**Background**

A coffee kiosk operator wants latte art poured without a barista. It needs a six-axis collaborative robot arm with an electric gripper that holds a milk pitcher by its handle, pours, sets it down and takes it up again. Customers and staff stand within arm's length, and there is no fence.

**Goals**

- Payload: 3 kg at the tool face.
- Reach: at least 570 mm from the shoulder axis to the tool's axis, with the tool pointing down.
- Repeatability: ±0.5 mm.
- Joint speed: 180°/s in short moves.
- Base and wrist joints turn without end, so that no pour stops to unwind.
- Pitcher: at least 1 litre, smooth inside.
- If power fails, the pitcher stays held and the resting arm sinks no more than 15 mm at the tool. A person can free a joint without power.
- Staff can teach positions at the tool end.

**Constraints**

- Supply: 48 V, 130 W, entering under the counter.
- Mounting: a kiosk plate 50 mm below the counter's top, with four M6 bolts and two 5 mm pins on a 110 mm circle. The foot stands in a 170 mm round opening.
- Tool face: ISO 9409-1-50-4-M6.
- Splashes of milk and water, daily wiping: IP54. No more than one cable may hang outside.
- Mass: under 14 kg with gripper and empty pitcher, so that one technician can lift it.
- Contact with people: to be assessed to ISO/TS 15066.
- Volume: 600 a year. A middle-priced product.
- The maker is a small robot builder with a machine shop. Tooling must pay for itself within a few thousand pieces, and joints must be built and tested on the bench by a few fitters.

**Design reasoning**

## What the pour asks of each joint

The links are 280 mm from shoulder to elbow, 260 mm to the first wrist axis and 98.3 mm to the tool's axis: 638 mm of reach.

The shoulder (J2) carries the most. I estimate 3.0 kg for the upper arm, 1.7 kg for the forearm, 1.0 kg for wrist 1, and 1.6 kg for wrist 2 and the tool end. With 3 kg at the tool face:

9.81 × (3 × 0.638 + 3.0 × 0.14 + 1.7 × 0.45 + 1.0 × 0.54 + 1.6 × 0.638) = 46 N·m

Turning the tool outward adds about 1 N·m. If gripper and pitcher come on top of the 3 kg, the worst pose needs about 54 N·m.

| Joint | Need, gripper counted in / on top | Gear, rated / peak | Motor × 100 × 0.8 | Brake slips at |
|---|---|---|---|---|
| J2 | 47 / 54 N·m | 52 / 107 | 60 | 73 |
| J3 elbow | 22 / 27 N·m | 31 / 70 | 40 | 49 |
| J4, the worst wrist joint | 5 / 7 N·m | 7.8 / 28 | 20 | 24 |

J1 is vertical and carries no weight in torque, so it shares J3's gear and motor. J5 and J6 share J4's. At 180°/s and 100:1 the motors run at 3,000 rpm.

## Choices that shape the arm

| Question | Chosen | Alternative | Why it loses |
|---|---|---|---|
| Wrist | three offset joints, each with its own motor | three axes crossing in one point | the motors move back into the forearm, behind belts or bevel gears |
| J2's gear | size 20 | size 17, as at J1 and J3 | rated at 31 N·m against 47 needed |
| Wires | slip ring in each hollow joint | cable wound round the joint | it must stop and unwind |
| Power-off brake | pin in a star that slips | pin in a fixed wheel | a moving joint stops dead, and nothing limits the gear's load |
| Upper arm | two equal cast shells and a tube | one long casting | it needs a longer die and core; one short die gives both shells |
| Gripper drive | self-locking spindle | open gear train | the pitcher can drop when power fails |

The J2 and J3 modules both ride in the upper arm. This makes that link heavy, but J2's module lies on J2's own axis and adds little torque.

## One hollow joint in three sizes

A frameless motor turns a strain wave gear, and a crossed roller bearing carries the output. Both sizes that ride in the 104 mm shells use a 40 × 65 mm bearing; the 84 mm wrist uses 30 × 55 mm. The size 20 gear and its 70 mm motor pass through the same 80 mm shelf in the shell as the size 17 set, so J2 needs no special shell.

At J2's peak, each of eight M4 output screws takes 107 / (8 × 0.044) = 304 N. One magnetic ring reads the motor and another the output, so the controller sees wind-up in the gear.

Eight lugs hold each module in its shell. The output screws and their driver pass between them.

## Catching a falling arm

A spring pushes a 3 mm pin between the eight teeth of a star on the motor shaft. The star sits between two bronze washers under disc springs. With friction taken as 0.18 on two faces at 10 mm radius, one 68 N spring gives 2 × 0.18 × 0.010 × 68 × 100 = 24 N·m at the joint. The wrist has one spring, J1 and J3 two, J2 three. Each value lies above the gear's rating and below its peak.

One tooth pitch is 45° at the motor, or 0.45° at the joint. If J2, J3 and J4 each lose a whole pitch at full stretch, the tool face sinks (669 + 389 + 129) × 0.00785 = 9.3 mm, and a pitcher held straight out sinks (829 + 549 + 289) × 0.00785 = 13.1 mm; with six teeth the pitcher would sink 17.5 mm. The price is a narrower gap: the pin has 20° of the motor's turn to drop in. The clutch then slips until the falling arm has stopped: at J2, with gripper and pitcher on top of the 3 kg, by up to 0.45° × 54 / (73 − 54) = 1.3°, or 15 mm more at the tool face, less what the gear's friction takes. To slow the fall, each drive shorts its motor's windings when power fails, fed by its own capacitors.

With the cap off, a tab on the pin frees the joint. With the cap on, the clutch can be pushed through: at J1 that takes about 49 / 0.638 = 77 N at the tool, and lifting the loaded arm at J2 up to (73 + 54) / 0.669 = 190 N.

## Wires that never twist

Two power wires and a CAN pair run from board to board. At each joint they pass a capsule slip ring and a still tube inside the hollow shaft. In the links they are taped to the wall, except in the short tool end. Power wires are AWG20 as far as the elbow; a 2.5 A fuse there protects the AWG22 wires beyond. Above the counter only the gripper's lead hangs outside; the supply lead stays under it.

## Holding a wet pitcher

The spindle moves a rod that swings two parallel-link fingers. Its lead angle is 3.4°, so it locks itself. At 280 N on the rod, each side gives 140 × 8.4 / 35.2 = 33 N before friction; I rate it at 28 N.

Friction on a wet handle is not to be trusted, so two 60° cones on each side of the handle seat in the fingers. A litre of milk and the pitcher weigh 1.4 kg, 79 mm aside: 1.1 N·m, or 10.5 N across each end of the 105 mm grip. That pushes a cone out with 10.5 × tan 30° = 6 N. When the pitcher stands upright its 14 N of weight also lies along the grip: 20 N together, against 28 N. That is too thin for hot milk in a moving arm, so the motor closes at its 0.3 N·m peak, not at 0.2, for 28 × 1.5 = 42 N, to be tested in sudden stops. Wide open, the fingertips stand 122 mm apart and clear the cones, so the gripper can back away.

The handle sits on studs welded to the pitcher's outside, which leaves the inside smooth.

## Pieces and how they are made

| Pieces | Material | Process and what it asks |
|---|---|---|
| Pedestal, base | A356 | gravity die cast; 1.5° draft, milled faces |
| Shells, elbow | A356 | gravity die cast round a sand core, since the rooms are wider than their mouths |
| Arm tubes, gripper body | 6061-T6 | turned |
| Output flanges, retainers | 7075-T6 | turned; the flange's fits in one chucking |
| Gear and motor housings, front plates | 6061-T6 | turned, drilled |
| Motor shafts, clamp discs | 42CrMo4 | turned; shaft seats hardened and ground |
| Brake star; clutch washers | C45; phosphor bronze | laser-cut; stamped |
| Caps | PC-ABS | injection moulded, 1,800 of each size a year |
| Seam rings; cap gaskets | NBR; foam | compression moulded; die cut |
| Links, fingers, handle | 6061-T6 | milled, anodised |
| Push rod; couplers | phosphor bronze | turned; laser-cut |
| Tool housing, gripper adapter, gripper head | 6061-T6 | turned, milled, anodised |
| Cable sleeves, wire tubes; clutch nuts | stainless steel 304; 11SMnPb30 | sawn; turned |

Gears, motors, bearings, seals, slip rings, solenoids, encoder rings and the gripper's gear motor are bought.

## From bench to counter

Each module is built and run in on the bench, where its clutch is set with a shim under a torque gauge. Module outputs are screwed to their neighbours, links are wired while empty, and the arm goes together from the base outward. Then the caps close, and the gripper goes on last. Board, clutch and slip ring come out again without breaking a bond, though the motor leads at J1 to J3 must be unsoldered.

The 53 mm pedestal brings the base's foot just above the counter, so its bolts are reached from above while the supply plug stays below.

## Check against the brief

| Target | Verdict |
|---|---|
| 3 kg payload | not shown with its centre at the tool face: J2's 47 of 52 N·m rests on estimated masses, and the links must be weighed; with gripper and pitcher on top, J2's rating is passed by about 4%; missed for 3 kg centred at the pitcher, where J4 needs at least 3 × 9.81 × 0.289 = 8.5 N·m against 7.8 (a litre of milk needs about 7); J2 and J4 then need stronger gears, unless the buyer, still to be asked, counts gripper and pitcher in a 3 kg centred at the tool face |
| 570 mm reach | met: 638 mm |
| ±0.5 mm | to be tested |
| 180°/s | the motors are meant to run at 3,000 rpm; to be tested under load; missed at J1 to J5 while anyone is in reach: with a pitcher held straight out, 0.7 / 0.829 = 0.84 rad/s allows J1 or J2 alone at most about 48°/s, and 0.7 / 0.289 = 2.4 rad/s allows J4 about 139°/s; J3 lies between, and J5 close to J4; the pitcher's wall reaches at least 61 mm past its handle, which cuts this to at most 0.7 / 0.890, or 45°/s, and 0.7 / 0.350, or 115°/s; whether such speeds will do is a question for the buyer |
| Endless base and wrist | met by the slip rings; in some poses the forearm lies in the path of gripper and pitcher, and the controller stops short of it; the pours' paths have still to be planned clear of it |
| 1 litre pitcher, smooth inside | met: about 1.3 litres to the brim |
| Pitcher held without power | self-locking by lead angle; to be tested |
| Sink under 15 mm | missed: the tooth pitch alone takes 9.3 mm at the tool face and 13.1 mm at a pitcher held straight out at full reach, but the clutch's slip comes on top, up to 15 mm at J2; against it the drives short the motors' windings when power fails, and open them again once the arm rests on its pins, so that a joint can still be freed; how much slip this saves must be worked out, and if the sink stays over 15 mm, J2's clutch must be set higher or the star get more teeth; pin timing, slip and how long the drives' capacitors last are to be tested |
| Freed without power | met by tab or push; the tab needs the cap off, and J2 to J5 can drop once their pin is out, so a label there must say to hold the arm first |
| Teaching at the tool | button on the tool housing; guiding the arm by hand is to be tested |
| 48 V, 130 W | missed for moments: J2 at 47 N·m and full speed gives out 148 W and draws about 185 W through a gear at 80%, so such moves must be short, and a capacitor bank ahead of the switch that cuts the arm's power, its size still to be worked out, must give what passes 130 W; the average is to be tested |
| Plate, opening, tool face | plate met by four M6 threads and two 5 mm pin holes on a 110 mm circle, tool face by four M6 threads on 50 mm, a 63 mm boss and a 6 mm pin hole; the 150 mm rim clears the opening, and so does the supply gland, which ends 80 mm from the axis; its axis lies 15 mm above the plate, so its 6.5 mm lead passes under a counter up to about 31 mm thick (50 − 15 − 3.3), where a socket's 20 mm plug, reaching past the opening's edge, would allow only 50 − 15 − 10 = 25 mm; a thicker counter must be notched there, and the room for the lead and its plug between plate and counter is still to be checked |
| IP54 | sealed by O-ring, gaskets and lip rings, but the pedestal still needs a seal against the kiosk plate, where spills collect through the 10 mm gap round the rim; to be tested |
| One outside cable | met: the gripper's lead; the supply lead stays under the counter, where the supply has to enter |
| Under 14 kg | met: budget 10.5 kg, pieces estimated at 11.9 kg |
| ISO/TS 15066 | missed at full speed, and to be tested when slowed; contact is sensed from motor current and the gear's wind-up, which is coarser than a torque sensor; 180°/s is 3.14 × 0.829 = 2.6 m/s at the handle of a pitcher held straight out, and a blow to the chest allows about 0.7, one to the face far less and still to be assessed, so a presence sensor must slow the arm while anyone is in reach; which sensor, and where in the kiosk it stands, is still to be worked out |
| Middle price | not costed; tooling payback and the fitters' hours for 3,600 joints a year are also to be worked out |

J2 and J3 have no hard stops. The controller alone keeps the links apart, so safety against crushing is missed. A second, independent safety controller must read both encoder rings, and have the drives halt the arm and then cut the power, before links can crush a hand; its circuit and its way to the rings have still to be worked out, and its stopping distance has to be tested.

The model that follows has no capacitor bank, safety controller or presence sensor. The arm can't be released without them.

design.py (build123d, millimetres) builds the pieces and their assembly, and ends with product, the parts list, where each made piece names the folder of its shop programs. Its other words: bodies: what moves as one, the first standing still; joins: how the copies of a body hold; joints: a tree, each at 0 in the pose drawn; stops: copies that meet at the end of a range; loops: pins that close a linkage; couples: gears, screws, belts and cables; order: each copy with the way it comes from, and how far; show: about six seconds of the product at work; stands: false if it is held, hung or bolted down; mounted: what a wall, door or bench holds; yearly: how many are made in a year; spec: the ratings, loads, sizes and flows of such a product; drives: what moves each axis; tools: tool points with their payload; harnesses: wires and cables with their ends, holds and runs, cut to length. Part 1 of 4:

FILE: design.py
"""Six-axis 3 kg collaborative arm with an electric gripper, pouring from a milk pitcher."""
from collections import namedtuple
from dataclasses import dataclass, replace
from functools import cache
from math import acos, asin, cos, degrees, pi, radians, sin, sqrt, tan

from build123d import *


# ---- Axes
SHOULDER_HEIGHT = 215.8
UPPER_ARM = 280
FOREARM = 260
WRIST_OFFSET = 120.6  # J5 beside the plane through J1
WRIST_LENGTH = 98.3  # J4 to J6
TOOL_LENGTH = 83.4  # J5 to the flange face
BASE_TURN, ARM_LEAN, ELBOW_BEND, WRIST_1_TURN, WRIST_2_TURN, TOOL_TURN = 20, -15, 112, 93, 66, -34
RATIO = 100
ELBOW_FOLD = 160  # each way from straight; further on, the forearm's shell meets the shoulder

# ---- Screws: pitch, clearance hole, head diameter, key
Thread = namedtuple("Thread", "pitch clear head key")
THREADS = {2: Thread(0.4, 2.4, 3.8, 1.5), 2.5: Thread(0.45, 2.7, 4.5, 2), 3: Thread(0.5, 3.4, 5.5, 2.5), 4: Thread(0.7, 4.5, 7, 3), 5: Thread(0.8, 5.5, 8.5, 4), 6: Thread(1, 6.6, 10, 5)}
SLIP = 0.04  # play of a pilot, taken off the shaft
REGISTER = 0.01  # play of the pilots that centre a strain wave gear; they keep its cam within 0.02 of run-out
BOND = 0.1  # play of a bonded spigot
STRETCH = 0.02  # part of its bore by which a rubber ring is moulded under its seat
PIN_PRESS, CAM_PRESS = 0.03, 0.03  # interference of ground pins in reamed holes, and of wave generators
GLUE_GAP = 0.03  # play of a small seat that is locked with adhesive
LEAD_IN = 0.4
CORD, CORD_GROOVE_W, CORD_GROOVE_DEPTH = 1.5, 2, 1.15  # O-rings

# ---- Joint modules. z runs from the output face to the cap, x toward the shell's branch
FLANGE_T = 4
FLANGE_ROOT_R = 1.5  # at the foot of the seal land, where the tilting moment bends the flange to and fro
PILOT_H = 2
DOWEL_D, DOWEL_L, DOWEL_OUT = 3, 6, 2  # shut in between two blind holes
RETAINER_Z, RETAINER_SCREWS = FLANGE_T + 0.5, 12
# Retainer and clamp disc seat metal to metal. Each ring of the roller bearing is gauged in its seat, and gets the shim with which it stands out by the nip, within 0.01
ROLLER_TOP, ROLLER_W, SHIM_T, SHIM_W = 20, 10, 0.3, 5
ROLLER_Z = ROLLER_TOP - SHIM_T - ROLLER_W
OUTER_NIP = 0.03
HOUSING_Z = ROLLER_Z + OUTER_NIP
SEAL_W = 4
SHELF_Z, SHELF_T = 18, 5
LUGS, LUG_START, LUG_T, LUG_ROOT_R = 8, 22.5, SHELF_Z - ROLLER_Z, 3.2
CLAMP_RELIEF = 0.7  # under the flexspline's diaphragm
CLAMP_PASS = 0.5  # least room round the clamp disc on its way in
SPLINE_SEAT_T = 8
PLATE_T = 3.6
BEARING_BORE, BEARING_OD, BEARING_W, BEARING_PRESS = 15, 24, 5, 0.01  # 6802 on a k5 seat
WAVE_WASHER_H, BEARING_LIP_R, WASHER_LIP_R = 0.8, 10.5, 10
SHAFT_END, SHAFT_BORE, SHAFT_FLAT, SHAFT_SHOULDER = 14, 9.5, 6.3, 17.5
ROTOR_SEAT = 6
MOTOR_WALL, MOTOR_BACK_T, MOTOR_SCREW_START, RIB_W, RIB_ROOT_R = 2, 4.5, 67.5, 6, 6.5  # the back carries the brake pin 0.5 clear of the bearing's boss
SLEEVE_SEAT, SLEEVE_ID, SLEEVE_Z, HOLLOW_Z = 8, 7, 9, 7
SLEEVE_OD = SLEEVE_SEAT - SLIP
SLEEVE_BUSH_D, SLEEVE_BUSH_L = 10, 6  # in the rear end of the motor shaft, right under the encoders
SLIP_RING_D, SLIP_RING_L, SLIP_RING_FLANGE, SLIP_RING_FLANGE_T, SLIP_RING_SCREW_R, SLIP_RING_SHAFT_L = 15.5, 16, 27, 1.5, 10.8, 6
WIRE_TUBE_OD, WIRE_TUBE_ID, WIRE_TUBE_Z = 6, 5, SLEEVE_Z + 0.5
STAY_H, STAY_T, STAY_W, STAY_AT, STAY_PLAY = 8, 1.2, 7, 180, 0.2
TUBE_NOTCH_W, TUBE_NOTCH_H, TUBE_PROUD = 2.5, 2, 0.3  # a tongue in the stay's eye keeps the wire tube from turning
V_RING_H, V_RING_FREE = 3.35, 3.7  # fitted and free
STAR_T, STAR_ROOT_R, STAR_TIP_R, STAR_FREE, STAR_TEETH = 2, 12, 14, 10, 8  # free: degrees each way from the middle of a gap to the pin
CLUTCH_D, PRESSURE_D, CLUTCH_BORE, CLUTCH_WASHER_T = 19, 24, SHAFT_END + 0.2, 0.8
DISC_D, DISC_BORE, DISC_T, DISC_FREE, DISC_H, DISC_FORCE = 23.7, 14.3, 0.4, 0.9, 0.65, 68  # a disc spring, free and fitted; it gives 60 N at 0.7 and 74 N at 0.6
NUT_D, NUT_FLANGE, NUT_SPIGOT, NUT_THREAD, NUT_PITCH, NUT_SLOT_W, NUT_SLOT_H, RELIEF_D, RELIEF_W = 18, 0.8, 0.5, 12, 0.5, 2.5, 0.8, 11.3, 1.1
MAGNET_D, MAGNET_BORE, MAGNET_T, MAGNET_GAP, SENSOR_R = 29, 16, 1.7, 1.3, 11.2  # nonius rings; the gap to the board holds a chip 0.9 high
NUT_H = NUT_FLANGE + MAGNET_T
HUB_D, HUB_BORE, HUB_H, HUB_LIP, HUB_SLIT, HUB_SCREW = 20, SLEEVE_OD + 0.02, 6, 0.5, 0.5, (6.6, 3.5, 4.1)  # clamping hub of the output's ring; the last is the seat of its screw
HEAT_BRIDGE_AT, HEAT_BRIDGE, HEAT_BRIDGE_SCREWS, HEAT_BRIDGE_SEAT = (-2, 22), (22, 12, 10), 12, 6  # under the large board's transistors
GAP_PAD_T = 1.2  # free; it is squeezed to 1
STANDOFF_START = 60
BOARD_T, BOARD_HOLE, BOARD_NOTCH = 1.6, SLEEVE_SEAT + 1, 10
MOTOR_LEAD_AT, BRAKE_AT, BUS_AT = 135, 225, 28  # degrees round the axis
LEAD_HOLE, PHASE_HOLE, PHASE_PITCH = 7.5, 2.15, 6
SOLENOID_X, SOLENOID_L, SOLENOID_W, SOLENOID_H, SOLENOID_AXIS, SOLENOID_STROKE = 15, 12, 9, 8, 4.2, 2
SOLENOID_SCREWS, SOLENOID_FOOT, BRAKE_LEAD_R = [(20, 7), (20, -7)], 2, 25
BRAKE_PIN_D, BRAKE_PIN_OUT, TAB_SEAT_D, TAB_T, TAB_W, TAB_H = 3, 0.5, 2.5, 1.2, 8, 13.5
TAB_X = SOLENOID_L + SOLENOID_STROKE + 0.3

# ---- Shells and caps
WALL = 3
SEAM_W, SEAM_LIP = 3.5, 0.4  # gap that the grey ring fills, and how far the shell presses its lip back
SLANT = 23  # of the seam between shell and cap
CAP_LEAN = 5  # of the cap's top
CAP_WALL, CAP_TAPER, CAP_EDGE, CAP_BEAD, CAP_BEAD_H = 2.2, 2, 7, 0.8, 2.6
CAP_BOSS_R, CAP_WELL_R, CAP_FLOOR, CAP_SEAT_DROP = 3.7, 2.45, 2.5, 2
CAP_MOUTH = 1.6  # depth from which a screw well flares out
CAP_LUG_R, CAP_LUG_H, CAP_WEB = 4, 7, 4.5
GASKET_T, GASKET_GAP = 2, 1.35  # closed-cell foam, free and squeezed
SPIGOT_L, SPIGOT_WALL = 16, 4
SET_SCREWS, SET_SCREW_SEAT = 6, 1


@dataclass(unsafe_hash=True)
class Size:
    """One of the three sizes of joint: its shell, its bought parts, and the stack of heights that follows from them."""
    name: str
    shell_r: float
    cap_seam: float  # middle of the slanted seam above the branch's axis
    cap_top: float
    cap_screw_r: float
    cap_screws: tuple
    screw: float  # thread of the output and lug screws
    screw_r: float
    screw_start: float
    pilot_r: float
    core_r: float  # bore of the shell's shelf, through which the module passes
    roller_bore: float
    roller_od: float
    retainer_r: float
    retainer_screw: float
    seal_bore: float
    seal_od: float
    gear: str
    torque: tuple  # of the gear, rated and repeated peak, N m
    spline_od: float
    spline_w: float
    spline_screws: int
    spline_screw_r: float
    pitch_d: float
    cup_l: float
    cup_boss: float
    cup_boss_t: float
    cup_bore: float
    cup_screw: float
    cup_screws: int
    cup_screw_r: float
    clamp_t: float
    inner_nip: float  # it bends the clamp disc to 10, 9 and 5 kN; the peak tilting moments ask for 8.2, 5.3 and 2.6
    motor_torque: float
    amps: tuple  # in a phase at the gear's rated and peak torque
    springs: int  # nested disc springs of the brake's clutch
    motor_flange_t: float
    barrel_r: float  # of the motor housing behind its flange
    standoff_r: float
    standoff_h: float
    stack: float
    winding: float
    winding_rim: float
    stator_bore: float
    rotor_bore: float
    plugs: tuple  # x, y and turn of the sockets for the bus through the bore, the bus to the branch, the motor, the brake and the fused bus to the wrist

    def __post_init__(self):
        self.room_r = self.shell_r - WALL
        self.neck_r = self.shell_r - 1  # of the link that the output carries
        self.flange_r = self.room_r - 0.5
        self.retainer_screw_r = self.roller_od / 2 + self.retainer_screw
        self.retainer_seat_z = RETAINER_Z + self.retainer_screw  # the heads lie flush
        self.retainer_pocket = 2 * self.retainer_screw
        self.lug_w = 2 * self.screw + 1
        self.gear_r = self.spline_od / 2  # the stator is as large
        self.wide = self.spline_od > self.roller_od  # gear and motor fill the shelf's bore
        self.motor_flange_r = self.core_r if self.wide else self.gear_r + 7.5
        self.motor_screw_r = self.motor_flange_r - 2.5
        self.cup_room_r = round(self.pitch_d / 2 + 1.2)
        self.clamp_r = self.roller_bore / 2 + 3
        self.throat_r = max(self.cup_room_r, self.clamp_r + CLAMP_PASS)  # bore under the circular spline, through which clamp disc and cup go in
        self.cup_z = ROLLER_TOP + self.clamp_t
        self.plate_z = self.cup_z + self.cup_l
        self.spline_z = self.plate_z - self.spline_w
        self.motor_z = self.plate_z + PLATE_T / 2  # face between gear and motor housing; the front bearing begins here
        self.stack_z = self.plate_z + 8 + self.winding
        self.winding_z = self.stack_z + self.stack + self.winding  # rear end of the windings
        self.rear_z = self.winding_z + 1  # rear bearing
        self.back_z = self.rear_z + MOTOR_BACK_T
        self.clutch_z = self.rear_z + BEARING_W
        self.board_z = self.back_z + self.standoff_h
        self.shaft_top = self.board_z - MAGNET_GAP
        self.nut_z = self.shaft_top - NUT_H
        self.nut_seat_z = self.nut_z - NUT_SPIGOT
        self.star_z = self.nut_z - DISC_H - (self.springs - 1) * DISC_T - CLUTCH_WASHER_T - STAR_T
        self.brake_shim_t = self.star_z - CLUTCH_WASHER_T - self.clutch_z
        self.board_r = self.roller_od / 2 + 4.5
        self.lead_r = self.gear_r - 5
        self.hub_z = self.board_z + BOARD_T + MAGNET_GAP
        self.sleeve_top = self.hub_z + HUB_H - HUB_LIP
        self.stay_z = self.board_z + BOARD_T + STAY_H
        self.wire_tube_l = self.stay_z + STAY_T + TUBE_PROUD - WIRE_TUBE_Z


LARGE = Size("Large", shell_r=52, cap_seam=35, cap_top=63, cap_screw_r=45, cap_screws=(45, 135, 225, 315), screw=4, screw_r=44, screw_start=30, pilot_r=37, core_r=40,
             roller_bore=40, roller_od=65, retainer_r=39, retainer_screw=3, seal_bore=50, seal_od=58,
             gear="17, high torque", torque=(31, 70), spline_od=60, spline_w=6.5, spline_screws=12, spline_screw_r=27, pitch_d=43.2,
             cup_l=28, cup_boss=27.2, cup_boss_t=3.6, cup_bore=11, cup_screw=5, cup_screws=6, cup_screw_r=9.5, clamp_t=3.5, inner_nip=0.09,
             motor_torque=0.5, amps=(4.3, 9.6), springs=2, motor_flange_t=3, barrel_r=32, standoff_r=26, standoff_h=11, stack=10, winding=4.5, winding_rim=1.8, stator_bore=43, rotor_bore=33,
             plugs=((21, -9, 0), (21, 7, 0), (-4.3, 31.5, 0), (-9, -23, 90), (30.5, -4, 90)))
HEAVY = replace(LARGE, name="Heavy",  # J2: a stronger gear and motor in the large shell
                gear="20, high torque", torque=(52, 107), spline_od=70, spline_w=7.5, spline_screws=16, spline_screw_r=31, pitch_d=50.8,
                cup_l=28.8, cup_boss=32, cup_boss_t=4.2, cup_bore=16, cup_screws=8, cup_screw_r=12, inner_nip=0.04,
                motor_torque=0.75, amps=(6.2, 13), springs=3, motor_flange_t=26, barrel_r=35, winding=5, winding_rim=2, stator_bore=51, rotor_bore=40)
SMALL = Size("Small", shell_r=42, cap_seam=29, cap_top=56, cap_screw_r=35, cap_screws=(0, 135, 225), screw=3, screw_r=35.5, screw_start=34, pilot_r=30, core_r=32.5,
             roller_bore=30, roller_od=55, retainer_r=32.2, retainer_screw=2.5, seal_bore=38, seal_od=48,
             gear="14", torque=(7.8, 28), spline_od=50, spline_w=6, spline_screws=6, spline_screw_r=22, pitch_d=35.6,
             cup_l=24.5, cup_boss=23, cup_boss_t=3, cup_bore=11, cup_screw=4, cup_screws=6, cup_screw_r=8.5, clamp_t=2.5, inner_nip=0.04,
             motor_torque=0.25, amps=(1.3, 4.8), springs=1, motor_flange_t=3, barrel_r=27, standoff_r=21, standoff_h=10, stack=8, winding=4, winding_rim=1.6, stator_bore=35, rotor_bore=26,
             plugs=((20.5, -8, 90), (20.5, 6, 90), (7.8, 25.9, 180), (-9, -23, 90)))

# cross: output face to the branch's axis; branch: joint axis to the branch's end; screws_at: set screws from the tube's end, None for a bolted face
Shell = namedtuple("Shell", "size cross branch branch_r blend screws_at")
SHOULDER_SHELL = Shell(LARGE, 62, 66, LARGE.neck_r, 5.5, None)
ARM_SHELL = Shell(LARGE, 62, 64, 45, 11, 2.8)
FOREARM_SHELL = Shell(SMALL, 57, 49, SMALL.neck_r, 4.5, 8)
WRIST_SHELL = Shell(SMALL, WRIST_LENGTH - FOREARM_SHELL.branch, FOREARM_SHELL.branch, SMALL.neck_r, 4.5, None)
SHELLS = {1: SHOULDER_SHELL, 2: ARM_SHELL, 3: ARM_SHELL, 4: FOREARM_SHELL, 5: WRIST_SHELL, 6: WRIST_SHELL}

# ---- Tubes and elbow
ARM_TUBE_L = UPPER_ARM - 2 * ARM_SHELL.branch
ARM_WAIST_R, ARM_BORE_R, ARM_FLARE = 43, 41, 40
ARM_RING_W, ARM_RING_T = 4.5, 1
TUBE_LAND, TUBE_EDGE, SOCKET_DEPTH = 10, 0.7, SPIGOT_L + 1
ELBOW_REACH = 66  # J3 to the forearm tube
ELBOW_FLANGE = 14
ELBOW_SIDE = SHOULDER_SHELL.branch + FOREARM_SHELL.cross + WRIST_SHELL.branch - WRIST_OFFSET
ELBOW_RADII = (LARGE.neck_r, 51, 50, 48, 45, 42.5, FOREARM_SHELL.branch_r)  # at each 15 degrees of the bend
FOREARM_TUBE_L = FOREARM - ELBOW_REACH - FOREARM_SHELL.branch
FOREARM_WAIST_R, FOREARM_BORE_R, FOREARM_FLARE = 37, 35, 48

# ---- Base, and the pedestal under the counter
PEDESTAL_R, PEDESTAL_H, PEDESTAL_WALL, PEDESTAL_FLOOR, PEDESTAL_OPENING = 70.5, 53, 3.5, 5, 44
PEDESTAL_RIM_R, PEDESTAL_RIM_T = 75, 2.5
FOOT_SEAL, FOOT_DOWEL_D, FOOT_DOWEL_L = 138, 8, 6  # an O-ring in the rim, and hollow dowels round two of the bolts
MOUNT_R, MOUNT_BOSS_H = 55, 15  # four M6 bolts from below and two 5 mm pins on a 110 mm circle; the kiosk's plate closes the floor
SUPPLY_AT, SUPPLY_Z, SUPPLY_SEAT, SUPPLY_PAD, SUPPLY_THREAD, SUPPLY_FLANGE, SUPPLY_LEAD_D = 67.5, 15, 67.8, 60.5, 16, 20, 6.5  # low, so that the lead passes under the counter
EARTH_AT, EARTH_R = 112, 54
BASE_H = SHOULDER_HEIGHT - PEDESTAL_H - SHOULDER_SHELL.cross
FOOT_R, FOOT_H, BASE_WAIST, BASE_WALL = 71.5, 20, (56.5, 57), 3.5
BOLT_R, BOLT_SEAT, BOLT_RECESS, RECESS_LIP = 62, 14, 11, 25
DRAFT, CAST_FILLET = 1.5, 1.5

# ---- Tool end: ISO 9409-1-50-4-M6
TOOL_H = TOOL_LENGTH - WRIST_SHELL.cross
ISO_BOSS_R, ISO_BOSS_H, ISO_RECESS_R, ISO_RECESS_H, ISO_SCREW_R, ISO_PIN = 31.5, 6.5, 15.75, 6.2, 25, 6
TOOL_ROOM = 20
TOOL_BOARD_R, TOOL_BOARD_SCREW_R, TOOL_SPACER = 26, 21, 2.5
TOOL_PLUGS = ((-18, 0, 90), (0, -16, 0), (0, 16, 0))  # x, y and turn of the sockets for the bus, the tool socket and the button
SOCKET_AT, SOCKET_Z, BUTTON_AT, BUTTON_Z, FITTING_SEAT = 50, 14, -55, 13.5, 39.5
SOCKET_THREAD, BUTTON_THREAD, FITTING_TAIL, PLUG_L = 10, 12, 9, 28

# ---- Gripper, from the tool face. A self-locking spindle moves a push rod, which swings two parallelograms
ADAPTER_T, ADAPTER_SKIRT, ADAPTER_RIM, ADAPTER_FLOOR, ADAPTER_SPIGOT_R, ADAPTER_WALL, ADAPTER_LOCK_AT = 16, 6, 4, 4, 37.5, 4.5, -7
ADAPTER_PIN_L, ADAPTER_PIN_OUT, DIAMOND_LAND, DIAMOND_FLANK = 10, 5.5, 1, 30  # a diamond pin clocks the adapter, and leaves the centring to the boss
BODY_Z, COLLAR_LAND, COLLAR_END, CONE_END, GRIPPER_L = ADAPTER_RIM + SEAM_W, 33, 43, 49, 120
NOSE_R, BODY_BORE_R, NOTCH_Z = 32, 31, 113.5
BODY_SCREW_Z, BODY_SCREW_SEAT, BODY_SCREWS = 12.5, SMALL.neck_r, (45, 75, 225, 255)
HEAD_SCREW_Z, HEAD_SCREW_SEAT, HEAD_SCREWS = 101, 32.4, (-20, 20, 160, 200)
GLAND_Z, GLAND_SEAT, GLAND_THREAD, GLAND_L, LEAD_D = 34, 40.1, 8, 26, 4.5
HEAD_R, HEAD_PLAY, HEAD_Z, HEAD_SEAL, HEAD_SEAL_Z, NECK_R, NECK_Z, SLOT_W, SLOT_Z = 30, 0.1, 88, 55, 91.5, 16.5, 69, 28, 95
SEAL_BORE_R, SEAL_BORE_TOP, SEAL_RAMP = 29, 93.5, 3  # the O-ring passes notch and screw holes untouched, and meets its own bore on an unbroken 18 degree ramp
GEARMOTOR_D, GEARMOTOR_L, GEARMOTOR_FLANGE_T, GEARMOTOR_BOSS_H, GEARMOTOR_SCREW_R, SPINDLE_D, SPINDLE_L = 22, 48, 2.5, 2, 13.8, 6, 19
ROD_D, ROD_TONGUE, ROD_THREAD = 12, 4, 18.6
ROD_SEAL_D, ROD_SEAL_W, ROD_SEAL_H, ROD_SEAL_Z, ROD_SEAL_MOUTH = 18, 3, 4.5, 90.5, 16  # the wiper snaps into a groove behind the narrower mouth
ROD_GROOVE_W = ROD_SEAL_W + 0.15
KEY_Z, KEY_L, KEYWAY_L = 81.5, 12, 13  # a pin in a keyway keeps the rod from turning
KEYWAY_FLOOR = NECK_R - KEY_L - 0.2
LINK_L, LINK_T, LINK_PLAY, FORK_W, FORK_DEPTH = 36, 8, 0.3, 16, 13  # the end play takes up the widths of slot, link and two bush flanges, 0.21 at worst
PIVOTS, PIVOT_Z, PIVOT_D, PIVOT_L, KNUCKLE_L = (8.5, 21), 114.5, 4, 36, 26  # y of the drive link's and the guide link's pivot
BUSH_D, BUSH_L, BUSH_FLANGE, BUSH_FLANGE_T, BUSH_PLAY = 5.5, 6, 9.5, 0.75, 0.03
LINK_W, TONGUE_W = (gap - 2 * BUSH_FLANGE_T - LINK_PLAY for gap in (SLOT_W, FORK_W))
LINK_SHUT, LINK_LEAN, LINK_OPEN = -5, 12, degrees(acos(LINK_T / (PIVOTS[1] - PIVOTS[0])))  # from the axis; wide open, the links lie against each other
CRANK_L, CRANK_LEVEL, CRANK_EYE, CRANK_PIN_D, CRANK_PIN_L = 8.5, 22.5, 7, 3, 10  # level: the lean at which the crank lies square to the axis
COUPLER_L, COUPLER_W, COUPLER_T = 11, 6.4, 3
COUPLER_X = ROD_TONGUE / 2 + 0.1
CRANK_X = COUPLER_X + COUPLER_T + 0.1
FINGER_T, FINGER_W, FINGER_ROOT_R, FINGER_SHOULDER = 5, 24, 4.5, 5.2
FINGER_CENTRE, FINGER_R, FINGER_TIP = (24, 189), 37, 58  # the bow round the handle
GRIP, PAD_GAP = 105, 0.2  # the pads stay off the handle, so that its cones seat without play
GRIP_PIN_D, GRIP_PIN_L, GRIP_CONE_R, GRIP_CONE_H, GRIP_CONE, GRIP_PIN_X = 4, 5, 3.5, 5, 60, (-7.5, 7.5)

# ---- Pitcher and handle, in the gripper's x and y
HANDLE_Z, HANDLE_T, HANDLE_BEVEL = FINGER_CENTRE[1], 20, 2
HANDLE_FEET = [(-27, -36.5), (-18, 44.5)]
HANDLE = [(-27, -28, 0), (-27, -42, 0), (-14, -GRIP / 2, 6), (36, -GRIP / 2, 11), (15, GRIP / 2, 6), (-18, GRIP / 2, 0),  # x, y, corner radius
          (-18, 39.5, 0), (-9, 39.5, 7), (11, 28, 7), (23, -36, 7), (-14, -36, 7)]
PITCHER_FOOT, PITCHER_WALL = (-79, 86), 0.6
# Two studs are welded to the pitcher's outside. A cone-point screw bears on the far flank of each one's groove, and draws the handle onto its pad
PAD_D, STUD_D, STUD_L, STUD_PLAY, STUD_GROOVE_AT, STUD_GROOVE_DEPTH, STUD_DRAW = 10, 6, 5.8, 0.2, 3.5, 1.5, 0.1
CONE_FLAT, HANDLE_SCREW_L = 0.8, 8
PITCHER_R, PITCHER_NECK_R, PITCHER_RIM_R, PITCHER_NECK, PITCHER_H, PITCHER_EDGE, SPOUT = 61, 51, 52, 116, 136, 10, 17


# ---- Frames
def port(shell):
    """The end of a shell's branch: z outward, x toward the shell's nose."""
    return Pos(shell.branch, 0, shell.cross) * Rot(0, 90, 0)


def polar(radius, angle, z=0):
    return Rot(0, 0, angle) * Pos(radius, 0, z)


def radial(radius, angle, z):
    """A place on a cylinder, with z outward."""
    return polar(radius, angle, z) * Rot(0, 90, 0)


FLIP = Rot(180, 0, 0)
BASE = Pos(0, 0, PEDESTAL_H)
J = {1: BASE * Pos(0, 0, BASE_H) * Rot(0, 0, BASE_TURN)}  # each module's housing
J[2] = J[1] * port(SHOULDER_SHELL) * Rot(0, 0, 180 + ARM_LEAN)
J[3] = J[2] * Pos(UPPER_ARM, 0, 0) * Rot(0, 0, 180)
ELBOW = J[3] * Rot(0, 0, 180 + ELBOW_BEND)
ELBOW_PORT = Pos(ELBOW_REACH, 0, -ELBOW_SIDE) * Rot(0, 90, 0)
J[4] = ELBOW * Pos(FOREARM, 0, FOREARM_SHELL.cross - ELBOW_SIDE) * Rot(0, 180, 0)
J[5] = J[4] * Rot(0, 0, WRIST_1_TURN) * port(WRIST_SHELL).inverse()
J[6] = J[5] * Rot(0, 0, WRIST_2_TURN) * port(WRIST_SHELL).inverse()
OUT = {1: BASE * Pos(0, 0, BASE_H), 2: J[1] * port(SHOULDER_SHELL), 3: ELBOW,  # each module's output
       4: J[5] * port(WRIST_SHELL), 5: J[6] * port(WRIST_SHELL), 6: J[6] * Rot(0, 0, TOOL_TURN)}
TOOL = OUT[6] * FLIP
TOOL_BOARD = TOOL * Pos(0, 0, TOOL_ROOM - TOOL_SPACER) * FLIP
SOCKET = radial(FITTING_SEAT, SOCKET_AT, SOCKET_Z)
BUTTON = radial(FITTING_SEAT, BUTTON_AT, BUTTON_Z)
SUPPLY = radial(SUPPLY_SEAT, SUPPLY_AT, SUPPLY_Z)
EARTH = polar(EARTH_R, EARTH_AT, PEDESTAL_FLOOR)
GRIPPER = TOOL * Pos(0, 0, TOOL_H)
GLAND = radial(GLAND_SEAT, 90, GLAND_Z)
SIDES = [GRIPPER, GRIPPER * Rot(0, 0, 180)]
ACROSS = Rot(0, 90, 0)  # z along the pins of the gripper's linkage
CRANK = Rot(CRANK_LEVEL, 0, 0) * Pos(0, -CRANK_L, 0)  # on a drive link


def link_place(y, lean=LINK_LEAN):
    return Pos(0, y, PIVOT_Z) * Rot(-lean, 0, 0)


def wrist_pin_z(lean):
    crank = (link_place(PIVOTS[0], lean) * CRANK).position
    return crank.Z - sqrt(COUPLER_L ** 2 - crank.Y ** 2)


DRIVE_LINK, GUIDE_LINK = (link_place(y) for y in PIVOTS)
KNUCKLES = [link * Pos(0, 0, LINK_L) for link in (DRIVE_LINK, GUIDE_LINK)]
WRIST_PIN = Pos(0, 0, wrist_pin_z(LINK_LEAN))
COUPLER = WRIST_PIN * Rot(-degrees(asin((DRIVE_LINK * CRANK).position.Y / COUPLER_L)), 0, 0) * Pos(COUPLER_X, 0, COUPLER_L / 2) * ACROSS
ROD_SHUT, ROD_OPEN = (wrist_pin_z(lean) - wrist_pin_z(LINK_LEAN) for lean in (LINK_SHUT, LINK_OPEN))  # the fingertips go from 61 to 122 apart
ROD_L = wrist_pin_z(LINK_SHUT) - NECK_Z - GEARMOTOR_BOSS_H  # from the wrist pin down; shut, the rod stands on the motor's boss


# ---- Features that many pieces share
UP = (Align.CENTER, Align.CENTER, Align.MIN)
DOWN = (Align.CENTER, Align.CENTER, Align.MAX)
# Holes run along -z of their places. tap: depth of the thread; sink: diameter of a countersink
Holes = namedtuple("Holes", "places d depth tap ream sink", defaults=(0, False, 0))


def around(radius, count, z=0, start=0, flip=False):
    return [polar(radius, start + k * 360 / count, z) * (FLIP if flip else Pos()) for k in range(count)]


def drill(groups):
    for holes in groups:
        with Locations(*holes.places):
            Cylinder((holes.d - (THREADS[holes.d].pitch if holes.tap else 0)) / 2, holes.depth, align=DOWN, mode=Mode.SUBTRACT)
            if holes.tap:
                Cylinder(holes.d / 2, holes.tap, align=DOWN, mode=Mode.SUBTRACT)
            if holes.sink:
                Cone(0, holes.sink / 2, holes.sink / 2, align=DOWN, mode=Mode.SUBTRACT)


def chamfered(points):
    """A closed outline whose corners (r, z, chamfer) are broken."""
    out = []
    for before, corner, after in zip(points[-1:] + points, points, points[1:] + points[:1]):
        here = Vector(*corner[:2])
        ends = [here + (Vector(*other[:2]) - here).normalized() * corner[2] for other in (before, after)] if len(corner) > 2 else [here]
        out += [(end.X, end.Y) for end in ends]
    return out


def turn(outside, inside, mode=Mode.ADD):
    """Revolves the section between two contours (r, z), each given with z rising."""
    with BuildSketch(Plane.XZ) as section:
        Polygon(*chamfered(outside + inside[::-1]), align=None)
    revolve(section.sketch, Axis.Z, mode=mode)


def ring(outer_d, inner_d, height):
    with BuildPart() as plain:
        Cylinder(outer_d / 2, height, align=UP)
        Hole(inner_d / 2)
    return plain.part


def flatted(diameter, flat):
    """A round section with one flat on +x."""
    with BuildSketch() as section:
        Circle(diameter / 2)
        with Locations((flat, 0)):
            Rectangle(diameter, diameter, align=(Align.MIN, Align.CENTER), mode=Mode.SUBTRACT)
    return section.sketch


def dowel_place(s):
    return polar(s.screw_r - 0.5, s.screw_start + 90 + 180 / LUGS)


def face_holes(s, at):
    """Threads and dowel hole of a face that carries an output flange."""
    return [Holes([at * p for p in around(s.screw_r, LUGS, 0, s.screw_start)], s.screw, 3 * s.screw - 0.5, 2 * s.screw + 1.5),
            Holes([at * dowel_place(s)], DOWEL_D - PIN_PRESS, DOWEL_L - DOWEL_OUT + 0.6, ream=True)]


def pilot_bore(s, depth, stock=0):
    """The bore that centres an output flange, down from its face."""
    r = s.pilot_r - stock
    mouth = [(r, 6)] if stock else [(r, -LEAD_IN), (r + LEAD_IN + 1, 1)]
    with BuildPart() as bore:
        turn([(r, -depth)] + mouth, [(0, -depth), (0, mouth[-1][1])])
    return bore.part


def set_screw_places(shell, radius):
    return [radial(radius, 30 + k * 360 / SET_SCREWS, shell.screws_at) for k in range(SET_SCREWS)]


def spigot_r(shell):
    return shell.branch_r - SPIGOT_WALL - BOND / 2


def spigot_holes(shell, at):
    return [Holes([at * p for p in set_screw_places(shell, spigot_r(shell))], 3.1, SET_SCREW_SEAT)]


def spigot_bore(shell):
    with BuildPart() as bore:
        with Locations((0, 0, -3.5)):
            Cylinder(shell.branch_r - 2 * SPIGOT_WALL, SPIGOT_L + 8, align=UP)
    return bore.part


def spigot(shell):
    bore = shell.branch_r - 2 * SPIGOT_WALL
    with BuildPart() as stub:
        turn([(spigot_r(shell), 0), (spigot_r(shell), SPIGOT_L, LEAD_IN)], [(bore, 0), (bore, SPIGOT_L)])
    return stub.part


# ---- Pedestal and base
def pedestal_holes():
    return [Holes(around(BOLT_R, 4, PEDESTAL_H), 6, 20, 17.6),
            Holes(around(BOLT_R, 2, PEDESTAL_H), FOOT_DOWEL_D - PIN_PRESS, FOOT_DOWEL_L / 2 + 0.6, ream=True),
            Holes(around(MOUNT_R, 4, 0, 45, flip=True), 6, 12, 10.4),
            Holes(around(MOUNT_R, 2, 0, 160, flip=True), 5, PEDESTAL_FLOOR + 1, ream=True),
            Holes([polar(EARTH_R, EARTH_AT) * FLIP], 4, PEDESTAL_FLOOR + 3, PEDESTAL_FLOOR + 1.5)]


def pedestal_wall(stock=0):
    under_rim = PEDESTAL_H - PEDESTAL_RIM_T
    rows = (PEDESTAL_R, -stock), (PEDESTAL_R, under_rim - 2), (PEDESTAL_RIM_R, under_rim), (PEDESTAL_RIM_R, PEDESTAL_H + stock)
    return [(r - (PEDESTAL_H - z) * tan(radians(DRAFT)), z) for r, z in rows]


def pedestal_casting(stock=0):
    lean = tan(radians(DRAFT))
    top = PEDESTAL_H + stock
    with BuildPart() as pedestal:
        turn(pedestal_wall(stock),
             [(PEDESTAL_OPENING, -stock), (PEDESTAL_OPENING + 0.3, PEDESTAL_FLOOR), (PEDESTAL_R - PEDESTAL_WALL - PEDESTAL_H * lean, PEDESTAL_FLOOR, 2), (PEDESTAL_R - PEDESTAL_WALL, top)])
        bosses = [(place, 13, 6, top) for place in around(BOLT_R - 6.5, 4)] + [(place, 11, 5, MOUNT_BOSS_H) for place in around(MOUNT_R - 5.5, 4, 0, 45)]
        for place, width, corner, height in bosses + [(polar(SUPPLY_PAD, SUPPLY_AT), 25, 2.5, SUPPLY_Z + 13)]:  # the last takes the supply gland's thread
            for z in (2, height):
                grow = 2 * lean * (PEDESTAL_H - z)
                with BuildSketch(Plane(place).offset(z)):
                    with Locations((15, 0)):
                        RectangleRounded(30 + grow, width + grow, corner)
            loft()
        turn(pedestal_wall(stock), [(0, -stock), (0, top)], mode=Mode.INTERSECT)
    return pedestal.part


def make_pedestal():
    groove = ring(FOOT_SEAL + CORD + CORD_GROOVE_W, FOOT_SEAL + CORD - CORD_GROOVE_W, CORD_GROOVE_DEPTH)
    with BuildPart() as pedestal:
        add(pedestal_casting())
        drill(pedestal_holes())
        with Locations((0, 0, PEDESTAL_H - CORD_GROOVE_DEPTH)):
            add(groove, mode=Mode.SUBTRACT)
        with Locations(SUPPLY):
            Cylinder(SUPPLY_FLANGE / 2 + 0.5, 3, align=UP, mode=Mode.SUBTRACT)
            Cylinder(SUPPLY_THREAD / 2, 12, align=DOWN, mode=Mode.SUBTRACT)
    return pedestal.part


def flare(inset, low, high):
    """The base's body of revolution, or the room in it."""
    with BuildPart() as body:
        with BuildSketch(Plane.XZ):
            with BuildLine():
                knee, neck = (FOOT_R - 0.6 - inset, FOOT_H), (LARGE.neck_r - inset, min(high, BASE_H))
                Polyline((0, high), (0, low), (FOOT_R - inset, low), knee)
                ThreePointArc(knee, (BASE_WAIST[0] - inset, BASE_WAIST[1]), neck)
                Polyline(neck, *[(neck[0] - 0.05, high)] * (high > BASE_H), (0, high))
            make_face()
            fillet(vertices().filter_by(lambda v: abs(v.Y - FOOT_H) < 0.01), 12 - inset)
        revolve(axis=Axis.Z)
    return body.part.rotate(Axis.Z, 135)


def base_holes():
    return face_holes(LARGE, Pos(0, 0, BASE_H)) + [Holes(around(BOLT_R, 4, flip=True), THREADS[6].clear, BOLT_SEAT + 1),
                                                   Holes(around(BOLT_R, 2, flip=True), FOOT_DOWEL_D + 0.03, FOOT_DOWEL_L / 2 + 1, ream=True)]


def base_room(stock=0):
    with BuildPart() as room:
        add(flare(BASE_WALL, -2, BASE_H - 2 * LARGE.screw))
        fillet(room.faces().sort_by(Axis.Z)[-1].edges(), CAST_FILLET)
        with Locations(*around(BOLT_R + 1, 4, -3)):  # bosses round the bolts
            Cone(BOLT_RECESS / 2 + 3.7, BOLT_RECESS / 2 + 6.4, BASE_H, align=UP, mode=Mode.SUBTRACT)
        if stock:
            with Locations((0, 0, BASE_H + 2)):
                Cone(LARGE.pilot_r - stock, LARGE.pilot_r - stock - 0.5, 12, align=DOWN)
        else:
            add(Pos(0, 0, BASE_H) * pilot_bore(LARGE, 10))
    return room.part


def base_outside(stock=0):
    with BuildPart() as body:
        add(flare(0, -stock, BASE_H + stock))
        with BuildSketch(Plane.XY.offset(RECESS_LIP)):  # bolt recesses
            with PolarLocations(BOLT_R + 6, 4):
                SlotCenterToCenter(12, BOLT_RECESS + 0.6)
        extrude(amount=BASE_H - RECESS_LIP, taper=-DRAFT, mode=Mode.SUBTRACT)
        with Locations(*around(BOLT_R, 4, BOLT_SEAT + stock)):
            if stock:
                Cone(BOLT_RECESS / 2 - stock, BOLT_RECESS / 2 - stock + 0.4, RECESS_LIP - BOLT_SEAT, align=UP, mode=Mode.SUBTRACT)
            else:
                Cylinder(BOLT_RECESS / 2, RECESS_LIP - BOLT_SEAT, align=UP, mode=Mode.SUBTRACT)
    return body.part


def make_base():
    with BuildPart() as base:
        add(base_outside())
        add(base_room(), mode=Mode.SUBTRACT)
        drill(base_holes())
    return base.part


# ---- Shells, elbow and tubes
def seam_plane(s, cross=0, lift=0):
    return Plane(Pos(0, 0, cross + s.cap_seam) * Rot(0, -SLANT, 0)).offset(lift)


def cap_seats(s, cross=0):
    """Where the cap's bosses stand on the shell's lugs."""
    return [polar(s.cap_screw_r, a, round(cross + s.cap_seam + s.cap_screw_r * cos(radians(a)) * tan(radians(SLANT)) - CAP_SEAT_DROP, 1)) for a in s.cap_screws]


def shelf_holes(s):
    return [Holes(around(s.screw_r, LUGS, SHELF_Z, LUG_START, flip=True), THREADS[s.screw].clear, SHELF_T + 0.5)]


def cap_lug_holes(shell):
    return [Holes(cap_seats(shell.size, shell.cross), 2.5, CAP_LUG_H + 2, CAP_LUG_H + 1)]


def branch_holes(shell):
    return spigot_holes(shell, port(shell)) if shell.screws_at else face_holes(shell.size, port(shell))


@cache
def shell_outside(shell, stock=0):
    s = shell.size
    with BuildPart() as tee:
        with Locations((0, 0, -10)):
            Cylinder(s.shell_r, 2 * shell.cross + 30, align=UP, rotation=(0, 0, 180))
        with Locations(port(shell) * Pos(0, 0, 10)):
            Cylinder(shell.branch_r, shell.branch + 10, align=DOWN)
        fillet([e for e in tee.edges() if e.geom_type not in (GeomType.LINE, GeomType.CIRCLE)], shell.blend)
        split(bisect_by=seam_plane(s, shell.cross, stock), keep=Keep.BOTTOM)
        split(bisect_by=Plane(port(shell)).offset(stock), keep=Keep.BOTTOM)
        split(bisect_by=Plane.XY.offset(SEAM_W - stock), keep=Keep.TOP)
    return tee.part


def shell_room(shell, stock=0):
    """The hollow of a shell, which runs out through its three openings."""
    s = shell.size
    shelf_top, corner = SHELF_Z + SHELF_T, [0.9 * stock] if stock else []
    end_wall = 0 if shell.screws_at else 2 * s.screw
    with BuildPart() as room:
        with Locations(port(shell) * Pos(0, 0, -max(end_wall, 3))):
            Cylinder(shell.branch_r - WALL - 0.2, shell.branch - max(end_wall, 3), align=DOWN)
        fillet(room.faces().sort_by(Axis.X)[-1].edges(), CAST_FILLET)
        split(bisect_by=Plane.XY.offset(shelf_top + 2), keep=Keep.TOP)
        turn([(s.room_r - stock, -2), (s.room_r - stock, SHELF_Z - stock, *corner), (s.core_r - stock, SHELF_Z - stock, LEAD_IN), (s.core_r - stock, shelf_top + stock),
              (s.room_r, shelf_top + stock, *corner), (s.room_r, 3 * shell.cross)], [(0, -2), (0, 3 * shell.cross)])
        for seat in cap_seats(s, shell.cross):
            with BuildSketch(Plane(seat)) as lug:
                Circle(CAP_LUG_R)
                Rectangle(20, 2 * CAP_LUG_R, align=(Align.MIN, Align.CENTER))
            extrude(lug.sketch, -CAP_LUG_H, mode=Mode.SUBTRACT)
        split(bisect_by=seam_plane(s, shell.cross, 4), keep=Keep.BOTTOM)
        add(port(shell) * (spigot_bore(shell) if shell.screws_at else pilot_bore(s, end_wall + 3.5, stock)))
    return room.part


def shell_piece(shell):
    with BuildPart() as piece:
        add(shell_outside(shell))
        add(shell_room(shell), mode=Mode.SUBTRACT)
        if shell.screws_at:
            add(port(shell) * spigot(shell))
        drill(shelf_holes(shell.size) + cap_lug_holes(shell) + branch_holes(shell))
    return piece.part


def make_shoulder_shell():
    return shell_piece(SHOULDER_SHELL)


def make_arm_shell():
    return shell_piece(ARM_SHELL)


def make_forearm_shell():
    return shell_piece(FOREARM_SHELL)


def make_wrist_shell():
    return shell_piece(WRIST_SHELL)


def bend(inset):
    """The elbow's body, lofted through circles round a quarter ellipse."""
    with BuildPart() as body:
        for k, radius in enumerate(ELBOW_RADII):
            a = pi / 2 * k / (len(ELBOW_RADII) - 1)
            with BuildSketch(Plane((ELBOW_REACH * (1 - cos(a)), 0, -ELBOW_SIDE * sin(a)), x_dir=(cos(a), 0, sin(a)), z_dir=(sin(a), 0, -cos(a)))):
                Circle(radius - inset)
        loft()
    return body.part


def elbow_room(stock=0):
    with BuildPart() as room:
        add(bend(WALL + 0.2))
        split(bisect_by=Plane.XY.offset(-ELBOW_FLANGE), keep=Keep.BOTTOM)
        split(bisect_by=Plane(ELBOW_PORT).offset(-3), keep=Keep.BOTTOM)
        add(pilot_bore(LARGE, ELBOW_FLANGE + 1, stock))
        add(ELBOW_PORT * spigot_bore(FOREARM_SHELL))
    return room.part


def make_elbow():
    with BuildPart() as elbow:
        add(bend(0))
        add(elbow_room(), mode=Mode.SUBTRACT)
        add(ELBOW_PORT * spigot(FOREARM_SHELL))
        drill(face_holes(LARGE, Pos()) + spigot_holes(FOREARM_SHELL, ELBOW_PORT))
    return elbow.part


def tube_ends(length):
    return [Pos(), Pos(0, 0, length) * FLIP]


def tube_holes(shell, length):
    return [Holes([end * p for end in tube_ends(length) for p in set_screw_places(shell, shell.branch_r)], 3, SPIGOT_WALL + 2.5, SPIGOT_WALL + 1.5)]


def flare_radius(shell, waist_r, flare_l):
    """Of the two equal arcs that lead from a tube's end to its waist."""
    drop, run = shell.branch_r - waist_r, flare_l - TUBE_LAND
    return (drop ** 2 + run ** 2) / (4 * drop)


def tube_lip(shell, ring_seat):
    end_r = shell.branch_r
    return [(end_r - ARM_RING_T, 0), (end_r - ARM_RING_T, ARM_RING_W), (end_r, ARM_RING_W)] if ring_seat else [(end_r - TUBE_EDGE, 0), (end_r, TUBE_EDGE)]


def tube(shell, length, waist_r, bore_r, flare_l, ring_seat):
    end_r, socket_r = shell.branch_r, shell.branch_r - SPIGOT_WALL
    arc = flare_radius(shell, waist_r, flare_l)
    middle = ((end_r + waist_r) / 2, (TUBE_LAND + flare_l) / 2)
    with BuildPart() as piece:
        with BuildSketch(Plane.XZ):
            with BuildLine():
                Polyline((bore_r, length - SOCKET_DEPTH - 3), (bore_r, SOCKET_DEPTH + 3))
                Line((waist_r, flare_l), (waist_r, length - flare_l))
                end = [Polyline((bore_r, SOCKET_DEPTH + 3), (socket_r, SOCKET_DEPTH), (socket_r, LEAD_IN), (socket_r + LEAD_IN, 0), *tube_lip(shell, ring_seat), (end_r, TUBE_LAND)),
                       RadiusArc((end_r, TUBE_LAND), middle, -arc), RadiusArc(middle, (waist_r, flare_l), arc)]
                mirror(end, Plane.XZ.offset(-length / 2))
            make_face()
        revolve(axis=Axis.Z)
        drill(tube_holes(shell, length))
    return piece.part


def make_upper_arm_tube():
    return tube(ARM_SHELL, ARM_TUBE_L, ARM_WAIST_R, ARM_BORE_R, ARM_FLARE, ring_seat=True)


def make_forearm_tube():
    return tube(FOREARM_SHELL, FOREARM_TUBE_L, FOREARM_WAIST_R, FOREARM_BORE_R, FOREARM_FLARE, ring_seat=False)


# ---- Caps, gaskets and seam rings; a cap's origin is where the shell's two axes cross
def slanted_circle(radius, slant):
    with BuildSketch() as section:
        Ellipse(radius / cos(radians(slant)), radius)
    return section.sketch


def cap_dome(s, inset, lift):
    top = Plane(Pos(0, 0, s.cap_top - inset) * Rot(0, -CAP_LEAN, 0))
    with BuildPart() as dome:
        loft([seam_plane(s, 0, lift) * slanted_circle(s.shell_r - inset, SLANT), top * slanted_circle(s.shell_r - CAP_TAPER - inset, CAP_LEAN)])
        fillet(dome.faces().sort_by(Axis.Z)[-1].edges(), CAP_EDGE - inset)
    return dome.part


def cap_wells(s):
    wells = []
    for seat in cap_seats(s):
        mouth = s.cap_top + seat.position.X * tan(radians(CAP_LEAN)) - CAP_MOUTH - seat.position.Z
        with BuildPart() as well:
            turn([(CAP_WELL_R, CAP_FLOOR), (CAP_WELL_R + mouth / 90, mouth), (CAP_WELL_R + 4, mouth + 3)], [(0, CAP_FLOOR), (0, mouth + 3)])
        wells.append(seat * well.part)
    return wells


def cap_outside(s):
    with BuildPart() as body:
        add(cap_dome(s, 0, GASKET_GAP))
        rim = seam_plane(s, 0, GASKET_GAP)
        loft([Pos(0, 0, z) * (rim * slanted_circle(s.shell_r + proud, SLANT)) for z, proud in ((0, CAP_BEAD), (CAP_BEAD_H, CAP_BEAD - 0.15), (CAP_BEAD_H + 1.4, -1.2))], ruled=True)
        add(cap_wells(s), mode=Mode.SUBTRACT)
    return body.part


def cap_bosses(s):
    with BuildPart() as bosses:
        for seat in cap_seats(s):
            with BuildSketch(Plane(seat)) as web:  # joins the boss to the wall
                with Locations((4.5, 0)):
                    Rectangle(9, CAP_WEB)
            extrude(web.sketch, s.cap_top, taper=-0.7)
        add(cap_dome(s, CAP_WALL / 2, GASKET_GAP), mode=Mode.INTERSECT)
        with Locations(*cap_seats(s)):
            Cone(CAP_BOSS_R, CAP_BOSS_R + 0.7, s.cap_top, align=UP)
    return bosses.part


def cap(s):
    with BuildPart() as lid:
        add(cap_outside(s))
        add(cap_dome(s, CAP_WALL, 0) - cap_bosses(s), mode=Mode.SUBTRACT)
        add(cap_bosses(s).split(seam_plane(s, 0, GASKET_GAP), Keep.BOTTOM))
        add(cap_wells(s), mode=Mode.SUBTRACT)
        with Locations(*cap_seats(s)):
            Cylinder(THREADS[2.5].clear / 2, 4 * CAP_FLOOR, mode=Mode.SUBTRACT)
    return lid.part


def cap_gasket(s):
    with BuildPart() as sheet:  # at its free thickness
        extrude(slanted_circle(s.shell_r + 0.4, SLANT) - slanted_circle(s.room_r + 0.4, SLANT), GASKET_T)
    return sheet.part


def seam_ring_section(s):
    """A face seal, as moulded. It is stretched on the output flange, and its greased lip runs on the shell's machined nose."""
    bore, top = s.flange_r * (1 - STRETCH / 2), SEAM_W + SEAM_LIP
    return ([(s.neck_r - 0.2, 0), (s.neck_r - 0.2, 1), (s.neck_r - 1.4, 2.1), (s.neck_r - 0.4, top)],
            [(bore, 0), (bore, 1.8), (s.neck_r - 2.4, 2.1), (s.neck_r - 1.4, top)])


def seam_ring(s):
    with BuildPart() as band:
        turn(*seam_ring_section(s))
    return band.part


def arm_ring_section():
    rim, bore = ARM_SHELL.branch_r, (ARM_SHELL.branch_r - ARM_RING_T) * (1 - STRETCH / 2)  # as moulded; it lies in a groove and needs less stretch
    return [(rim, 0), (rim + 0.1, ARM_RING_W)], [(bore, 0), (bore, ARM_RING_W)]


def make_arm_ring():
    with BuildPart() as band:
        turn(*arm_ring_section())
    return band.part

# ---- Made pieces of a joint module
def output_flange_section(s):
    pilot, hub, nose = s.pilot_r - SLIP / 2, s.roller_bore / 2 - 0.005, (s.cup_bore - REGISTER) / 2
    hub_top, nose_top, hollow = ROLLER_TOP - s.inner_nip, s.cup_z + 2.5, s.roller_bore / 2 - 1
    return ([(pilot, -PILOT_H, LEAD_IN), (pilot, 0), (s.flange_r, 0), (s.flange_r, FLANGE_T, LEAD_IN), (s.seal_bore / 2, FLANGE_T), (s.seal_bore / 2, ROLLER_Z, 0.6),
             (hub, ROLLER_Z), (hub, hub_top, LEAD_IN), (nose, hub_top), (nose, nose_top, 0.3)],
            [(pilot - 3, -PILOT_H), (pilot - 5, 0), (hollow, 0, 1), (hollow, HOLLOW_Z), (SLEEVE_ID / 2, HOLLOW_Z), (SLEEVE_ID / 2, SLEEVE_Z),
             (SLEEVE_SEAT / 2, SLEEVE_Z), (SLEEVE_SEAT / 2, nose_top, 0.3)])


def slip_ring_place(s):
    """Turned so that its two screws lie between those of the flexspline."""
    return Rot(0, 0, (90 + 180 / s.cup_screws) % (360 / s.cup_screws)) * Pos(0, 0, HOLLOW_Z)


def slip_ring_screws(s, z=0):
    return [slip_ring_place(s) * place for place in around(SLIP_RING_SCREW_R, 2, z, 90, flip=True)]


def output_flange_holes(s):
    return [Holes(around(s.screw_r, LUGS, FLANGE_T, s.screw_start), THREADS[s.screw].clear, FLANGE_T + 0.5),
            Holes(around(s.cup_screw_r, s.cup_screws, ROLLER_TOP), s.cup_screw, 9.7, 8.3),
            Holes([dowel_place(s) * FLIP], DOWEL_D + 0.02, DOWEL_OUT + 0.6, ream=True),
            Holes(slip_ring_screws(s), 2, 6.5, 5.2)]


def output_flange(s):
    with BuildPart() as flange:
        turn(*output_flange_section(s))
        fillet(flange.edges().sort_by_distance((0, s.seal_bore / 2, FLANGE_T))[0], FLANGE_ROOT_R)
        drill(output_flange_holes(s))
    return flange.part


def retainer_section(s):
    return [(s.retainer_r, RETAINER_Z, 0.3), (s.retainer_r, ROLLER_Z)], [(s.seal_od / 2, RETAINER_Z, LEAD_IN), (s.seal_od / 2, ROLLER_Z)]


def retainer_screws(s, z):
    return around(s.retainer_screw_r, RETAINER_SCREWS, z, LUG_START, flip=True)


def retainer_holes(s):
    return [Holes(retainer_screws(s, s.retainer_seat_z), THREADS[s.retainer_screw].clear, ROLLER_Z - s.retainer_seat_z + 0.5)]


def retainer(s):
    with BuildPart() as clamp:
        turn(*retainer_section(s))
        with BuildSketch(Plane.XY.offset(RETAINER_Z)):  # pockets for the heads, open to the rim
            with PolarLocations(s.retainer_screw_r + s.retainer_pocket / 2, RETAINER_SCREWS, LUG_START):
                SlotCenterToCenter(s.retainer_pocket, s.retainer_pocket)
        extrude(amount=s.retainer_seat_z - RETAINER_Z, mode=Mode.SUBTRACT)
        drill(retainer_holes(s))
    return clamp.part


def gear_housing_section(s):
    core, rim, seat = s.core_r - SLIP / 2, s.motor_flange_r - SLIP / 2, s.roller_od / 2
    pilot_top, shoulder_z = SHELF_Z + SHELF_T, s.spline_z - SPLINE_SEAT_T
    flange_z = shoulder_z if s.wide else s.motor_z - 8
    return ([(s.flange_r, HOUSING_Z), (s.flange_r, SHELF_Z), (core, SHELF_Z), (core, pilot_top), (seat, pilot_top), (seat, flange_z), (rim, flange_z), (rim, s.motor_z, LEAD_IN)],
            [(seat, HOUSING_Z, 0.3), (seat, ROLLER_TOP), (seat - 2.5, ROLLER_TOP), (seat - 2.5, shoulder_z), (s.throat_r, shoulder_z),
             (s.throat_r, s.spline_z), (s.gear_r, s.spline_z), (s.gear_r, s.motor_z, 0.3)])


def gear_housing_holes(s):
    spline_tap = SPLINE_SEAT_T + (-1.7 if s.wide else 1)  # blind where the waist lies under the screws
    return [Holes(around(s.screw_r, LUGS, HOUSING_Z, LUG_START, flip=True), s.screw, LUG_T + 3, LUG_T + 1.5),
            Holes(retainer_screws(s, HOUSING_Z), s.retainer_screw, 8, 6.8),
            Holes(around(s.spline_screw_r, s.spline_screws, s.spline_z), 3, spline_tap + 0.9, spline_tap),
            Holes(around(s.motor_screw_r, 4, s.motor_z, MOTOR_SCREW_START), 2.5, 10, 9)]


def lug_outline(s):
    """The lugs of a gear housing; the output screws and their driver pass between them."""
    with BuildSketch() as star:
        Circle(s.core_r)
        with PolarLocations(s.screw_r, LUGS, LUG_START):
            Rectangle(2 * (s.flange_r + 2 - s.screw_r) + 4, s.lug_w)
        fillet(star.vertices().filter_by(lambda v: Vector(v).length < s.core_r + 0.1), LUG_ROOT_R)
    return star.sketch


def gear_housing(s):
    with BuildPart() as housing:
        turn(*gear_housing_section(s))
        extrude(lug_outline(s), s.motor_z, mode=Mode.INTERSECT)
        drill(gear_housing_holes(s))
    return housing.part


def clamp_disc_section(s):
    rim, boss, bore, rim_t = s.clamp_r, s.cup_boss / 2, (s.cup_bore + BOND) / 2, s.clamp_t - CLAMP_RELIEF
    return [(rim, 0), (rim, rim_t, 0.3), (boss + 1, rim_t), (boss, s.clamp_t)], [(bore, 0), (bore, s.clamp_t)]


def clamp_disc_holes(s):
    return [Holes(around(s.cup_screw_r, s.cup_screws, s.clamp_t), s.cup_screw + 0.3, s.clamp_t + 0.5)]


def clamp_disc(s):
    with BuildPart() as disc:
        turn(*clamp_disc_section(s))
        drill(clamp_disc_holes(s))
    return disc.part


def front_plate_section(s):
    rim, boss, low = s.gear_r - REGISTER / 2, BEARING_OD / 2 + 2.5, s.plate_z
    seat = (BEARING_OD - BEARING_PRESS) / 2  # the front bearing is pressed in with retaining compound, and takes the wave generator's thrust both ways
    return ([(rim, low, 0.3), (rim, low + PLATE_T, 0.3), (boss, low + PLATE_T), (boss, s.motor_z + BEARING_W)],
            [(s.cup_room_r, low), (s.cup_room_r - 0.5, low + 0.5), (BEARING_LIP_R, low + 0.5), (BEARING_LIP_R, s.motor_z), (seat, s.motor_z), (seat, s.motor_z + BEARING_W, LEAD_IN)])


def front_plate_holes(s):
    return [Holes(around(s.spline_screw_r, s.spline_screws, s.plate_z + PLATE_T), THREADS[3].clear, PLATE_T + 0.5)]


def front_plate(s):
    with BuildPart() as plate:
        turn(*front_plate_section(s))
        drill(front_plate_holes(s))
    return plate.part


def motor_housing_section(s):
    barrel, bore, boss, seat_top = s.barrel_r, s.gear_r, BEARING_OD / 2 + 2, s.rear_z + BEARING_W + WAVE_WASHER_H
    flange_top, stack_top = s.motor_z + s.motor_flange_t, s.stack_z + s.stack
    return ([(s.motor_flange_r - 0.1, s.motor_z), (s.motor_flange_r - 0.1, flange_top), (barrel, flange_top), (barrel, s.back_z, LEAD_IN), (boss, s.back_z), (boss, seat_top + 0.9)],
            [(bore, s.motor_z, 0.3), (bore, stack_top), (s.gear_r - 1, stack_top), (s.gear_r - 1, s.rear_z), (BEARING_OD / 2, s.rear_z, LEAD_IN), (BEARING_OD / 2, seat_top),
             (WASHER_LIP_R, seat_top), (WASHER_LIP_R, seat_top + 0.9)])


def solenoid_place(s):
    return Rot(0, 0, BRAKE_AT) * Pos(0, 0, s.back_z)


def on_heat_bridge(s, places):
    """The wrist's small currents need none."""
    return [Pos(*HEAT_BRIDGE_AT, s.back_z) * place for place in places if s is not SMALL]


def motor_housing_holes(s):
    return [Holes(around(s.motor_screw_r, 4, s.motor_z, MOTOR_SCREW_START, flip=True), THREADS[2.5].clear, s.motor_flange_t + 0.5),
            Holes(around(s.standoff_r, 3, s.back_z, STANDOFF_START), 2.5, MOTOR_BACK_T + 2, MOTOR_BACK_T + 1),
            Holes([solenoid_place(s) * Pos(x, y) for x, y in SOLENOID_SCREWS], 2.5, MOTOR_BACK_T + 2, MOTOR_BACK_T + 1),
            Holes([polar(s.lead_r, MOTOR_LEAD_AT, s.back_z)], LEAD_HOLE, MOTOR_BACK_T + 0.5),
            *[Holes(on_heat_bridge(s, heat_bridge_screws(0)), 2.5, MOTOR_BACK_T + 2, MOTOR_BACK_T + 1)] * (s is not SMALL)]
